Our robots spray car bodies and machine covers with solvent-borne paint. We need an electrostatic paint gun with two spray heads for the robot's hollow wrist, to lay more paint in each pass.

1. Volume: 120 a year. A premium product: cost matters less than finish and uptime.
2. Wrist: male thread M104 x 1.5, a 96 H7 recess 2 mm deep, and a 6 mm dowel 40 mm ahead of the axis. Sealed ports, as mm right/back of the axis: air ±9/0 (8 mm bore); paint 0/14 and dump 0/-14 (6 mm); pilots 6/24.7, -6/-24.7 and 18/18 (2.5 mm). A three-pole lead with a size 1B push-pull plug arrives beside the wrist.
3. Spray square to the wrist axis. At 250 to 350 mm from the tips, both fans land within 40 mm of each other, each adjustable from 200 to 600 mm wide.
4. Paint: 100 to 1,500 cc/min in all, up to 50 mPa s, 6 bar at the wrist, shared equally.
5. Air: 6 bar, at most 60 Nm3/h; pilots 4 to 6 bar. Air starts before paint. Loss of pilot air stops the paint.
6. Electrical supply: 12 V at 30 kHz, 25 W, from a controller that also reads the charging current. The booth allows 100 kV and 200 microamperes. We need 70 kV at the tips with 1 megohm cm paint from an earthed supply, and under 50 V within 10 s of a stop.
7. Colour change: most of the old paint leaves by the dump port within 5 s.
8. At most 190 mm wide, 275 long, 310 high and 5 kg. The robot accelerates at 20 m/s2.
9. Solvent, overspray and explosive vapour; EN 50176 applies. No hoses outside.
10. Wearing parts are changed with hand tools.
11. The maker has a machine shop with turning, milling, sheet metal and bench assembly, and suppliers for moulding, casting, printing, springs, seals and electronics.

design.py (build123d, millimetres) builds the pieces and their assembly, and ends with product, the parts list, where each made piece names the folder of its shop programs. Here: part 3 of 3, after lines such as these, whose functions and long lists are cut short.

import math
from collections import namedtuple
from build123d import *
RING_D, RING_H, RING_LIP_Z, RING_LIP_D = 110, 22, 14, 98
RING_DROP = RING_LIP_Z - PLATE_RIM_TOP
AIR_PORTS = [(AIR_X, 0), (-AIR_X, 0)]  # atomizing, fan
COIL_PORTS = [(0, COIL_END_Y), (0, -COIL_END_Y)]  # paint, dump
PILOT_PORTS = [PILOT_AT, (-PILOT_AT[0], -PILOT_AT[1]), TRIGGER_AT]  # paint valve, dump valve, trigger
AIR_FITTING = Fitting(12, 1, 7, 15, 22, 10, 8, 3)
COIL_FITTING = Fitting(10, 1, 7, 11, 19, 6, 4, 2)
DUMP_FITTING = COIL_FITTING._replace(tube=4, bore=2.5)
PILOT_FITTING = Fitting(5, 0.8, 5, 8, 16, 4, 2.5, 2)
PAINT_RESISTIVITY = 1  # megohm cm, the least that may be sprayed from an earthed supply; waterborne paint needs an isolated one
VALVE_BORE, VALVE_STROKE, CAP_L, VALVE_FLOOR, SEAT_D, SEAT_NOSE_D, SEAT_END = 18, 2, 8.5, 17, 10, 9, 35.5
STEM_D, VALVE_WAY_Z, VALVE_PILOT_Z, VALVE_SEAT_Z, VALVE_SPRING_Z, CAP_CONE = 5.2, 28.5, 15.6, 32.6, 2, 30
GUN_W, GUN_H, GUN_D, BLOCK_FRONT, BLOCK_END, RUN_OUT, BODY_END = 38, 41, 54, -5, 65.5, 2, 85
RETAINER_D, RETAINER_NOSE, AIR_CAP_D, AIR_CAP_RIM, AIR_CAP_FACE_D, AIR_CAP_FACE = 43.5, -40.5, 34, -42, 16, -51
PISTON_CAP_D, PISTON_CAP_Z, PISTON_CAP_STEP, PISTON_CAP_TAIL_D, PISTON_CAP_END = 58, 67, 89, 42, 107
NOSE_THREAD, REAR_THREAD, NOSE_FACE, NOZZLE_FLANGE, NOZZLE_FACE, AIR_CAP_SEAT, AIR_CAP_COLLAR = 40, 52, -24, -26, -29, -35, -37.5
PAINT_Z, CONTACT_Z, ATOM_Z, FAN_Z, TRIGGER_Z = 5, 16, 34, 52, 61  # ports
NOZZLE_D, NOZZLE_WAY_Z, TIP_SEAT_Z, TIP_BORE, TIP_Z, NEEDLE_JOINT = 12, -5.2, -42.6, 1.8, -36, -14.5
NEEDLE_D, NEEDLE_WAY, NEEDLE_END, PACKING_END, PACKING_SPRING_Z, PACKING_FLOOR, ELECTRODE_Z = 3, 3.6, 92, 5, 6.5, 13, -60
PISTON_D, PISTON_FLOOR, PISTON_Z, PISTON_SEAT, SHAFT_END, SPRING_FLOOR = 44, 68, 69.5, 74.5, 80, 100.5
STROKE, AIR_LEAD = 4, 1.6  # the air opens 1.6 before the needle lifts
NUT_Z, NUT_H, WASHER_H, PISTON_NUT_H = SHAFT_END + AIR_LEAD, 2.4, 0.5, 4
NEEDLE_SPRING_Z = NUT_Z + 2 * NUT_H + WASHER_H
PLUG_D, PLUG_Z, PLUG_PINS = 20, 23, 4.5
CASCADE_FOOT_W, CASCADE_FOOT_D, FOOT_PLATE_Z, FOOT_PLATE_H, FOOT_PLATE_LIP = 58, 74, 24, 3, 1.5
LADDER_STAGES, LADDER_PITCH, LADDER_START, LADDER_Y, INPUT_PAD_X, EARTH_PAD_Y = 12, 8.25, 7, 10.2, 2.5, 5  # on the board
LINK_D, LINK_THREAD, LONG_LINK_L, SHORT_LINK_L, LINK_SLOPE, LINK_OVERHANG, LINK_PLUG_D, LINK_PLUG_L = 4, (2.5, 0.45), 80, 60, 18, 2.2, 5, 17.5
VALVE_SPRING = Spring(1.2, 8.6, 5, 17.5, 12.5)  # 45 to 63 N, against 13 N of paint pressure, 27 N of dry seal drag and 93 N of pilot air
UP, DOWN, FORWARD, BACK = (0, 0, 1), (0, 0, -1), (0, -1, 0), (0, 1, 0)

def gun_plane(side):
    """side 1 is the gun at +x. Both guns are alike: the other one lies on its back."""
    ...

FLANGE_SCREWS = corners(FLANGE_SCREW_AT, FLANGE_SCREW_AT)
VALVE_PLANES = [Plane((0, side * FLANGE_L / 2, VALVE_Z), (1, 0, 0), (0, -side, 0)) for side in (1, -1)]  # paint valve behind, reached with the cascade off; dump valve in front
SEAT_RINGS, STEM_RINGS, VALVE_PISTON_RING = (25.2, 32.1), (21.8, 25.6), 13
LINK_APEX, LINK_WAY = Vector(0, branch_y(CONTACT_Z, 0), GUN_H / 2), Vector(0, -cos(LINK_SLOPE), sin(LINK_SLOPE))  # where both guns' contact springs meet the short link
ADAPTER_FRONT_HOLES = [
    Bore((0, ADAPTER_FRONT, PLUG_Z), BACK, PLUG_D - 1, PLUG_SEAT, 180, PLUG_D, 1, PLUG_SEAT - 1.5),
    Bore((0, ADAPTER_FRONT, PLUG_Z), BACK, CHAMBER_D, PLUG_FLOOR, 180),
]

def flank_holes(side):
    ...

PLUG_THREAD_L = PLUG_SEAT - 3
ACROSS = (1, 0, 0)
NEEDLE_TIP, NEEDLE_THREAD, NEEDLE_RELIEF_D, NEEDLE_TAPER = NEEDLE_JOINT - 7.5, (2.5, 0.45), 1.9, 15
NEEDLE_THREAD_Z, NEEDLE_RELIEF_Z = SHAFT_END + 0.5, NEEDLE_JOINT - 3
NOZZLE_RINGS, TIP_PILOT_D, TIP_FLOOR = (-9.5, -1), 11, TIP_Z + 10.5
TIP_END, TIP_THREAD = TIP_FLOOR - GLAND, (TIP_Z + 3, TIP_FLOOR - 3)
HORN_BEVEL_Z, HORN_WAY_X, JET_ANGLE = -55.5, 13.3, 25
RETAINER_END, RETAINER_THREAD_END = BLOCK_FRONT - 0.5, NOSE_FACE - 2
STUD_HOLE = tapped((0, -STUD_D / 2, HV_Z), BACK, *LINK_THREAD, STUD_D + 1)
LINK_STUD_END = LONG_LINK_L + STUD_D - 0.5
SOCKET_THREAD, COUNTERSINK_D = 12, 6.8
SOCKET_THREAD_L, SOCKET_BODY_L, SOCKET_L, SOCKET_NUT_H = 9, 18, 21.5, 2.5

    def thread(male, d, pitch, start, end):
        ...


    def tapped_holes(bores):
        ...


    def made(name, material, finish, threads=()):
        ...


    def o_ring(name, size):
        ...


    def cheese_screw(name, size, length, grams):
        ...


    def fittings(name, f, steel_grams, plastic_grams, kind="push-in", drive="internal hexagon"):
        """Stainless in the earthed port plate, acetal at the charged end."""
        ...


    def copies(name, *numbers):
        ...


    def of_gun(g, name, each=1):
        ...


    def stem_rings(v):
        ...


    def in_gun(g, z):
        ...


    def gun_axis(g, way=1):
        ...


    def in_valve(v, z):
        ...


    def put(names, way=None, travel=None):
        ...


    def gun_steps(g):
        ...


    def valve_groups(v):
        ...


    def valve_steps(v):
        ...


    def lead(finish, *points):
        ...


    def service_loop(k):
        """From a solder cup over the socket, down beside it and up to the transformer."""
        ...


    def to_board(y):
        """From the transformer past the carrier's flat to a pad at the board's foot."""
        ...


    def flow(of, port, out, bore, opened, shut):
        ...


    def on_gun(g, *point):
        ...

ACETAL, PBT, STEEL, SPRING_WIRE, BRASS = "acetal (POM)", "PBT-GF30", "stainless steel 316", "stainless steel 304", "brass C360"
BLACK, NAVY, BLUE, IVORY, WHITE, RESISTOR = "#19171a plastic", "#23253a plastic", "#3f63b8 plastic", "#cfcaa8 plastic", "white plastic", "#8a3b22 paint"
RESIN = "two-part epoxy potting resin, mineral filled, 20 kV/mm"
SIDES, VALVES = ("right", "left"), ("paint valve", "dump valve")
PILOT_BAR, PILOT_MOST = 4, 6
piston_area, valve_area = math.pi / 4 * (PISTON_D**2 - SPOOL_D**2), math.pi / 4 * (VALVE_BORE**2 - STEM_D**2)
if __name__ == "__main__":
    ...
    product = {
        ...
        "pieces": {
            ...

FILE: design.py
            **made("Adapter", ACETAL, BLACK, tapped_holes(ADAPTER_FRONT_HOLES + flank_holes(1) + flank_holes(-1))),
            **made("Front plug", ACETAL, BLACK, [thread(True, PLUG_D, 1, 0, PLUG_THREAD_L)]),
            **made("Restrictor", ACETAL, WHITE),
            **made("Gun body", ACETAL, BLACK, [thread(True, NOSE_THREAD, 1.5, NOSE_FACE, BLOCK_FRONT - 3.5), thread(True, REAR_THREAD, 1.5, PISTON_CAP_Z + 3.5, BODY_END), thread(False, 14, 1, NOSE_FACE + 4, -14), thread(False, 18, 1, 60, PISTON_FLOOR)]),
            **made("Valve bushing", ACETAL, WHITE),
            **made("Seal carrier", ACETAL, WHITE, [thread(True, 18, 1, 61.5, PISTON_FLOOR)]),
            **made("Valve shaft", ACETAL, WHITE, [thread(True, 8, 1, PISTON_SEAT, SHAFT_END)]),
            **made("Piston", ACETAL, WHITE),
            **made("Piston spring", SPRING_WIRE, "stainless steel"),
            **made("Spring seat", STEEL, "stainless steel"),
            **made("Piston cap", ACETAL, BLACK, [thread(False, REAR_THREAD, 1.5, PISTON_CAP_Z + 0.2, BODY_END - 3.5)]),

            **made("Rear needle", STEEL, "stainless steel", [thread(True, *NEEDLE_THREAD, NEEDLE_TIP, NEEDLE_RELIEF_Z), thread(True, NEEDLE_D, 0.5, NEEDLE_THREAD_Z, NEEDLE_END)]),
            **made("Front needle", ACETAL, WHITE, [thread(False, *NEEDLE_THREAD, NEEDLE_TIP - 1, NEEDLE_JOINT - 1)]),
            **made("Electrode", STEEL, "stainless steel"),
            **made("Needle spring", SPRING_WIRE, "stainless steel"),
            **made("Packing", "PTFE", WHITE),
            **made("Packing washer", ACETAL, WHITE),
            **made("Packing spring", SPRING_WIRE, "stainless steel"),
            **made("Nozzle", ACETAL, BLACK, [thread(True, 14, 1, NOSE_FACE + 3.5, -15.5), thread(False, 10, 1, TIP_Z + 2, TIP_FLOOR - 1.5)]),
            **made("Fluid tip", ACETAL, BLACK, [thread(True, 10, 1, *TIP_THREAD)]),
            **made("Air cap locator", ACETAL, WHITE),
            **made("Air cap", ACETAL, BLUE),
            **made("Retainer", ACETAL, BLACK, [thread(False, NOSE_THREAD, 1.5, RETAINER_THREAD_END, RETAINER_END)]),
            **made("Contact pin", BRASS, "brass"),
            **made("Contact spring", SPRING_WIRE, "stainless steel"),
            **made("Contact sleeve", "PTFE", WHITE),
            **made("Link plug", ACETAL, WHITE),
            **made("Contact plug", BRASS, "brass"),
            **made("Output stud", BRASS, "brass", tapped_holes([STUD_HOLE])),
            **made("Insulating sleeve", PBT, BLACK),  # what the resin wets is of glass-filled PBT: it bonds, and expands alike
            **made("Board carrier", PBT, BLACK),
            **made("Cascade housing", PBT, BLACK),
            **made("Cascade bridge", ACETAL, BLACK),
            **made("Foot plate", ACETAL, BLACK),
            **made("Multiplier board", "FR4", "green"),
            "Air hose": {"bought": "nylon tube 10 x 8", "material": "PA6", "finish": "#3a6fc0 plastic", "grams": 3.5},
            "Pilot tube": {"bought": "nylon tube 4 x 2.5", "material": "PA6", "finish": "#c8322a plastic", "grams": 1},
            # Both coils are cut from the roll, then wound on a mandrel and heat-set by the maker
            "Coil": {"bought": "PTFE tube 6 x 4, etched outside for bonding", "material": "PTFE", "finish": WHITE, "grams": 45, "flexible": True},
            "Dump coil": {"bought": "PTFE tube 4 x 2.5, etched outside for bonding", "material": "PTFE", "finish": WHITE, "grams": 15},
            "Coil potting": {"bought": RESIN, "material": "epoxy", "finish": BLACK, "grams": 170},
            **fittings("Air fitting", AIR_FITTING, 20, 4),
            **fittings("Coil fitting", COIL_FITTING, 14, 2.5, "compression", "captive nut and ferrule"),
            **fittings("Dump fitting", DUMP_FITTING, 16, 3, "compression", "captive nut and ferrule"),
            **fittings("Pilot fitting", PILOT_FITTING, 5, 1),
            "Plate screw": {"bought": "ISO4762 M5x16", "material": "stainless steel 304", "finish": "stainless steel"},
            "Cover screw": {"bought": "ISO10642 M3x10", "material": "stainless steel 304", "finish": "stainless steel"},
            **cheese_screw("Flange screw", 5, 20, 0.8),  # a stubby driver reaches it under the flange
            **cheese_screw("Adapter screw", 5, 20, 0.8),
            **cheese_screw("Gun screw", 5, 50, 1.6),
            **cheese_screw("Foot screw", 4, 60, 1.2),
            **cheese_screw("Bridge screw", 4, 35, 0.7),
            "Gun dowel": {"bought": "dowel pin 4 x 10, glass-filled nylon", "material": "PA6-GF30", "finish": IVORY, "grams": 0.2},
            "Piston nut": {"bought": "self-locking thin nut M8x1, 13 across flats, glass-filled nylon", "material": "PA6-GF30", "finish": IVORY, "grams": 0.5, "threads": [thread(False, 8, 1, 0, PISTON_NUT_H)]},
            "Needle nut": {"bought": "ISO4032 M3", "material": "stainless steel 304", "finish": "stainless steel"},
            "Needle washer": {"bought": "ISO7089 M3", "material": "stainless steel 304", "finish": "stainless steel"},
            "U-cup": {"bought": "U-cup piston seal 36 x 44 x 4", "material": "rubber FKM", "finish": "black rubber", "grams": 3.5},
            **o_ring("Seat O-ring", "8.5x1"), **o_ring("Seat nose O-ring", "7.5x1"), **o_ring("Stem O-ring", "3.5x1"), **o_ring("Valve piston O-ring", "15x1.5"),
            **o_ring("Air face O-ring", "9x1.5"), **o_ring("Paint face O-ring", "6x1.5"), **o_ring("Trigger face O-ring", "6x1.5"),
            **o_ring("Plug O-ring", "16x1.5"), **o_ring("Port O-ring", "6x1.5"), **o_ring("Trigger port O-ring", "3x1.5"),
            **o_ring("Bushing O-ring", "13.5x1.5"), **o_ring("Shaft O-ring", "6x1.5"), **o_ring("Hub O-ring", "6.5x1"),
            **o_ring("Nozzle O-ring", "9.5x1.5"), **o_ring("Tip O-ring", "6x1.5"),
            **o_ring("Sleeve O-ring", "14x1.5"), **o_ring("Contact plug O-ring", "4x1.5"), **o_ring("Contact sleeve O-ring", "8x1.5"),
            "Long resistor link": {"bought": "high-voltage rod resistor 30 Mohm 2 W, 60 kV potted, 4 x 80, with a slotted end cap and an M2.5 stud", "finish": RESISTOR, "grams": 4,
                                   "threads": [thread(True, *LINK_THREAD, LONG_LINK_L, LINK_STUD_END)]},
            "Short resistor link": {"bought": "high-voltage rod resistor 20 Mohm 1.5 W, 40 kV in grease, 4 x 60, with metal end caps 6 long", "finish": RESISTOR, "grams": 3},
            "Needle resistor": {"bought": "ceramic composition resistor 10 Mohm 0.25 W, 20 kV pulse in grease, 2 x 15, with a crimp sleeve in one end cap", "finish": RESISTOR, "grams": 0.2},
            "Needle pad": {"bought": "conductive rubber cord 1.8, cut 2.4 long", "material": "rubber FKM", "finish": "black rubber", "grams": 0.01},
            "Bleed resistor": {"bought": "flat thick-film high-voltage resistor 10 Gohm 2 W, 110 kV potted, 100 x 6 x 1.5, with solder tabs", "finish": RESISTOR, "grams": 3.5},
            "Transformer": {"bought": "ferrite pot-core transformer P36/22, 12 V 30 kHz to 10 kV peak to peak, 25 W", "finish": "dark grey paint", "grams": 80},
            "Potting": {"bought": RESIN, "material": "epoxy", "finish": "#b8862e plastic", "grams": 160},
            "Socket": {"bought": "keyed push-pull panel socket, size 1B, 3 poles, 12 A", "finish": "nickel", "grams": 11, "threads": [thread(True, SOCKET_THREAD, 1, 0, SOCKET_THREAD_L)]},
            "Socket nut": {"bought": "panel nut M12x1, 14 across flats, 2.5 high", "material": BRASS, "finish": "nickel", "grams": 1.3, "threads": [thread(False, SOCKET_THREAD, 1, 0, SOCKET_NUT_H)]},
        },
        "bodies": {
            "frame": ["Port plate-1"],
            "ring": ["Locking ring-1"],
            **{name: [f"Valve stem-{v + 1}", *stem_rings(v), f"Valve piston O-ring-{v + 1}"] for v, name in enumerate(VALVES)},
            **{f"{side} piston": [c for name, each in (("Valve shaft", 1), ("Shaft O-ring", 5), ("Hub O-ring", 1), ("Piston", 1), ("U-cup", 1), ("Piston nut", 1)) for c in of_gun(g, name, each)] for g, side in enumerate(SIDES)},
            **{f"{side} needle": [c for name, each in (("Rear needle", 1), ("Front needle", 1), ("Electrode", 1), ("Needle resistor", 1), ("Needle pad", 1), ("Needle nut", 2), ("Needle washer", 1)) for c in of_gun(g, name, each)] for g, side in enumerate(SIDES)},
            **{f"{side} retainer": of_gun(g, "Retainer") for g, side in enumerate(SIDES)},
            **{f"{side} air cap": of_gun(g, "Air cap") for g, side in enumerate(SIDES)},
        },
        "joins": [
            *[[f"Electrode-{n}", f"Needle resistor-{n}", "crimp"] for n in (1, 2)],
            ["Link plug-1", "Adapter-1", "press"],
            *[[name, "Multiplier board-1", "solder"] for name in ("Output stud-1", "Bleed resistor-1")],
            *[[name, "Board carrier-1", "glue"] for name in ("Multiplier board-1", "Transformer-1")],
            ["Insulating sleeve-1", "Cascade housing-1", "glue"],
            *[[name, "Potting-1", "glue"] for name in ("Cascade housing-1", "Multiplier board-1", "Transformer-1", "Long resistor link-1")],  # cast in the resin
            *[[name, "Coil potting-1", "glue"] for name in copies("Pilot tube", 1, 2, 3)],  # cast in the resin, which also shuts in both coils
            # The stiff tubes are pushed in, gripped by the fitting's collet and sealed by its O-ring, and can be released
            *[[f"{tube}-{n}", f"{end}-{n}", join] for tube, kind, count, join in (("Air hose", "air", 2, "press"), ("Coil", "coil", 1, "crimp"), ("Dump coil", "dump", 1, "crimp"), ("Pilot tube", "pilot", 3, "press"))
              for n in range(1, count + 1) for end in (f"{kind.capitalize()} fitting", f"Upper {kind} fitting")],
        ],
        "joints": [
            # Off the robot the ring is loose; on it, it screws down the wrist plate's thread, 1.5 a turn
            {"name": "locking ring", "type": "turn-slide", "on": "frame", "moves": "ring", "at": [0, 0, 0], "axis": list(UP), "range": {"slide": [-RING_DROP, FOOT_PLATE_Z - RING_H]}, "lifted": True, "holds_by": "hand"},
            *[{"name": name, "type": "slide", "on": "frame", "moves": name, "at": in_valve(v, VALVE_PISTON_RING), "axis": list(-VALVE_PLANES[v].z_dir), "range": [0, VALVE_STROKE]} for v, name in enumerate(VALVES)],
            *[joint for g, side in enumerate(SIDES) for joint in (
                {"name": f"{side} piston", "type": "slide", "on": "frame", "moves": f"{side} piston", "at": in_gun(g, PISTON_Z), "axis": gun_axis(g), "range": [0, STROKE]},
                {"name": f"{side} needle", "type": "slide", "on": "frame", "moves": f"{side} needle", "at": in_gun(g, CONTACT_Z), "axis": gun_axis(g), "range": [0, STROKE - AIR_LEAD]},
                {"name": f"{side} retainer", "type": "screw", "on": "frame", "moves": f"{side} retainer", "at": in_gun(g, NOSE_FACE), "axis": gun_axis(g, -1), "pitch": 1.5, "range": [0, 13 * 360], "comes_out": True},
                {"name": f"{side} air cap", "type": "hinge", "on": "frame", "moves": f"{side} air cap", "at": in_gun(g, AIR_CAP_SEAT), "axis": gun_axis(g, -1), "after": {f"{side} retainer": 45}, "holds_by": [f"Retainer-{g + 1}", f"Air cap-{g + 1}"]},
            )],
        ],
        "stops": [
            {"joint": "locking ring.slide", "at": -RING_DROP, "between": ["Locking ring-1", "Port plate-1"]},
            {"joint": "locking ring.slide", "at": FOOT_PLATE_Z - RING_H, "between": ["Locking ring-1", "Foot plate-1"]},
            *[{"joint": name, "at": at, "between": [f"Valve stem-{v + 1}", f"{other}-{v + 1}"]} for v, name in enumerate(VALVES) for at, other in ((0, "Valve seat"), (VALVE_STROKE, "Valve cap"))],
            *[{"joint": f"{side} {joint}", "at": at, "between": [f"{a}-{g + 1}", f"{b}-{g + 1}"]} for g, side in enumerate(SIDES)
              for joint, at, a, b in (("piston", 0, "Valve shaft", "Seal carrier"), ("piston", STROKE, "Piston", "Piston cap"), ("needle", 0, "Front needle", "Fluid tip"))],
        ],
        "followers": [{"joint": f"{side} needle", "between": [f"Needle nut-{2 * g + 1}", f"Valve shaft-{g + 1}"], "toward": -1} for g, side in enumerate(SIDES)],
        "springs": [
            *[{"copy": f"Valve spring-{v + 1}", "from": ["frame", in_valve(v, VALVE_SPRING_Z)], "to": [name, in_valve(v, VALVE_SPRING_Z + VALVE_SPRING.fitted)]} for v, name in enumerate(VALVES)],
            *[{"copy": f"Piston spring-{g + 1}", "from": ["frame", in_gun(g, SPRING_FLOOR)], "to": [f"{side} piston", in_gun(g, PISTON_SEAT)]} for g, side in enumerate(SIDES)],
            *[{"copy": f"Needle spring-{g + 1}", "from": ["frame", in_gun(g, SPRING_FLOOR)], "to": [f"{side} needle", in_gun(g, NEEDLE_SPRING_Z)]} for g, side in enumerate(SIDES)],
            *[{"copy": f"Packing spring-{g + 1}", "from": ["frame", in_gun(g, PACKING_FLOOR)], "to": ["frame", in_gun(g, PACKING_SPRING_Z)]} for g in (0, 1)],
        ],
        "drives": [  # single-acting air cylinders: the pilot's thrust at 4 and 6 bar, before the spring that shuts them; one pilot works both guns
            *[{"joint": f"{side} piston", "by": [f"Gun body-{g + 1}", f"Piston-{g + 1}"], "rated": round(piston_area * PILOT_BAR / 10), "peak": round(piston_area * PILOT_MOST / 10), "speed": 27} for g, side in enumerate(SIDES)],
            *[{"joint": name, "by": ["Manifold-1", f"Valve stem-{v + 1}"], "rated": round(valve_area * PILOT_BAR / 10), "peak": round(valve_area * PILOT_MOST / 10), "speed": 40} for v, name in enumerate(VALVES)],
        ],
        "tools": [{"on": f"Fluid tip-{g + 1}", "at": in_gun(g, AIR_CAP_FACE), "payload_kg": 0} for g in (0, 1)],
        # Supply: the controller in its cabinet drives the cascade through the socket, limits and fuses that drive, and on a stop cuts it and vents the pilots.
        #   drive       12 V at 30 kHz, 2.5 A at most, to the transformer's primary (red, 0.25 mm2)
        #   earth       the primary's other end, and on to J4 of the board (green); the port plate and ring are earthed by the wrist plate
        #   return      the secondary's cold end, which is the ladder's foot; the controller measures the spray current here, 200 uA at most (black).
        #               If this lead opens, a 33 V suppressor on the board holds the foot to earth
        #   secondary   10 kV peak to peak to J1 and J2 of the board (white)
        #   output      about -100 kV open, -89 kV at 70 uA and -73 kV at 200 uA, from the stud on J3 through 30 + 20 Mohm, springs and pins to both needles,
        #               and through 10 Mohm in each front needle to its electrode; 10 Gohm from J3 to the foot empties all of it after a stop
        #   leak        from the needles down the paint in both coils to the port plate; it shares the 200 uA with the spray. Solvent is flushed with the voltage off
        # Pistons and valves run on pilot air, 4 to 6 bar, from solenoid valves in the robot's arm. There is no motor, brake or encoder.
        "cables": [
            *[lead(f"{colour} rubber", *service_loop(k)) for k, colour in enumerate(("red", "green", "black"))],
            *[lead(f"{colour} rubber", *to_board(y)) for colour, y in (("white", LADDER_Y), ("white", -LADDER_Y), ("green", EARTH_PAD_Y))],
        ],
        "order": [
            *gun_steps(0), *gun_steps(1), *valve_groups(0), *valve_groups(1),
            {"group": "manifold", "steps": [
                put("Manifold-1"), *valve_steps(0), *valve_steps(1), put(["Upper coil fitting-1", "Upper dump fitting-1"] + copies("Upper air fitting", 1, 2) + copies("Upper pilot fitting", 1, 2, 3), DOWN, 12),
            ]},
            {"group": "adapter", "steps": [
                put("Adapter-1"), put("Plug O-ring-1", FORWARD, 10), put("Front plug-1", FORWARD, 10), put("Short resistor link-1", -LINK_WAY, 82), put("Link plug-1", -LINK_WAY, 22),
                *[put(name, gun_plane(1 - 2 * g).x_dir, travel) for g in (0, 1) for name, travel in ((f"Contact spring-{g + 3}", 27), (f"Contact sleeve O-ring-{g + 1}", 4), (f"Restrictor-{g + 1}", 9))]]},
            {"group": "foot plate", "steps": [put("Foot plate-1"), put("Socket-1", DOWN, 25), put("Socket nut-1", UP, 22)]},
            {"group": "multiplier", "steps": [
                put("Multiplier board-1"), put("Output stud-1", ACROSS, 6), put("Bleed resistor-1", (-1, 0, 0), 5), put("Board carrier-1", DOWN, 6), put("Transformer-1", DOWN, 20)]},
            {"group": "cascade", "steps": [
                put("Cascade housing-1"), put("Insulating sleeve-1", FORWARD, 28), put("@multiplier", DOWN, 190), put("Long resistor link-1", FORWARD, 92),
                {"put": ["Potting-1"], "in_place": "poured"}, put("@foot plate", DOWN, 24), put(copies("Cover screw", 1, 2, 3, 4), DOWN, 12),
                put("Cascade bridge-1", FORWARD, 80), put("Sleeve O-ring-1", FORWARD, 58), put("Contact spring-1", FORWARD, 8)]},
            {"group": "coil block", "steps": [  # the paint coil slides over the dump coil and the pilot tubes; its lower end and their upper ends spring aside
                put("Dump coil-1"), *[put(f"Pilot tube-{k + 1}", Vector(*at).normalized(), 10) for k, at in enumerate(PILOT_PORTS)],
                put("Coil-1", UP, 110), {"put": ["Coil potting-1"], "in_place": "poured"}]},
            put("Port plate-1"), put(["Coil fitting-1", "Dump fitting-1"] + copies("Air fitting", 1, 2) + copies("Pilot fitting", 1, 2, 3), UP, 12),
            put(copies("Air hose", 1, 2), UP, 22), put("@coil block", UP, 125), put("@manifold", UP, 28),
            put("Column front-1", FORWARD, 60), put("Column rear-1", BACK, 60), put(copies("Plate screw", 1, 2, 3, 4), DOWN, 24),
            *[{"put": [f"Flange screw-{k + 1}"], "path": [[0, 0, -22], [x, y, 0]]} for k, (x, y) in enumerate(FLANGE_SCREWS)], put("Locking ring-1", UP, 235),
            put("Contact spring-2", UP, 35), put("Contact plug-1", UP, 26), put("Contact plug O-ring-1", UP, 16),
            put(["Air face O-ring-1", "Air face O-ring-2", "Paint face O-ring-1", "Trigger face O-ring-1"], UP, 4), put("@adapter", UP, 15), put(copies("Adapter screw", 1, 2, 3, 4), UP, 56),
            *[step for g, side in enumerate(SIDES) for step in (put(f"@{side} gun", gun_plane(1 - 2 * g).x_dir, 18), put(of_gun(g, "Gun screw", 4), gun_plane(1 - 2 * g).x_dir, 52))],
            put("@cascade", BACK, 62), put(copies("Foot screw", 1, 2) + copies("Bridge screw", 1, 2), BACK, 62),
        ],
        "show": [
            {"move": {"locking ring.turn": 225}, "seconds": 0.8},
            {"move": {"right retainer": 90, "left retainer": 90}, "seconds": 0.6},
            {"move": {"right air cap": 270, "left air cap": -270}, "seconds": 1.2},
            {"move": {"right retainer": 0, "left retainer": 0}, "seconds": 0.6},
            {"move": {"paint valve": VALVE_STROKE}, "seconds": 0.4},
            {"move": {"right piston": STROKE, "left piston": STROKE}, "seconds": 0.8},
            {"move": {"right piston": 0, "left piston": 0}, "seconds": 0.8},
            {"move": {"dump valve": VALVE_STROKE}, "seconds": 0.5},
            {"move": {"dump valve": 0, "paint valve": 0}, "seconds": 0.5},
        ],
        "spec": {
            "grams": 4300,
            "size": [168, 246, 277.5],
            "volts": 12,
            "watts": 25,
            "least_paint_megohm_cm": PAINT_RESISTIVITY,
            "work": [{"drive": f"{side} piston", "by": "fluid", "out": f"{side} needle", "travel": STROKE - AIR_LEAD, "rated": round(piston_area * PILOT_BAR / 10)} for side in SIDES],
            "loads": [{"in": name, "bar": PILOT_MOST} for name in ("Manifold-1", "Adapter-1", "Gun body-1", "Gun body-2")],
            "flows": [  # both guns are alike; the paint is filtered to 0.15
                flow("paint", COIL_PORTS[0], on_gun(0, 0.6, 0, AIR_CAP_FACE + 1), 0.3, {"paint valve": VALVE_STROKE, "right piston": STROKE, "right needle": STROKE - AIR_LEAD}, {"paint valve": VALVE_STROKE, "right piston": 0}),
                flow("solvent", COIL_PORTS[0], [*COIL_PORTS[1], 1], 1, {"paint valve": VALVE_STROKE, "dump valve": VALVE_STROKE}, {"paint valve": VALVE_STROKE, "dump valve": 0}),
                *[flow("air", port, on_gun(0, *at), 1, {"right piston": STROKE}, {"right piston": 0}) for port, at in zip(AIR_PORTS, ((0, 5, AIR_CAP_RIM), (HORN_WAY_X, 0, AIR_CAP_FACE)))],
            ],
        },
    }
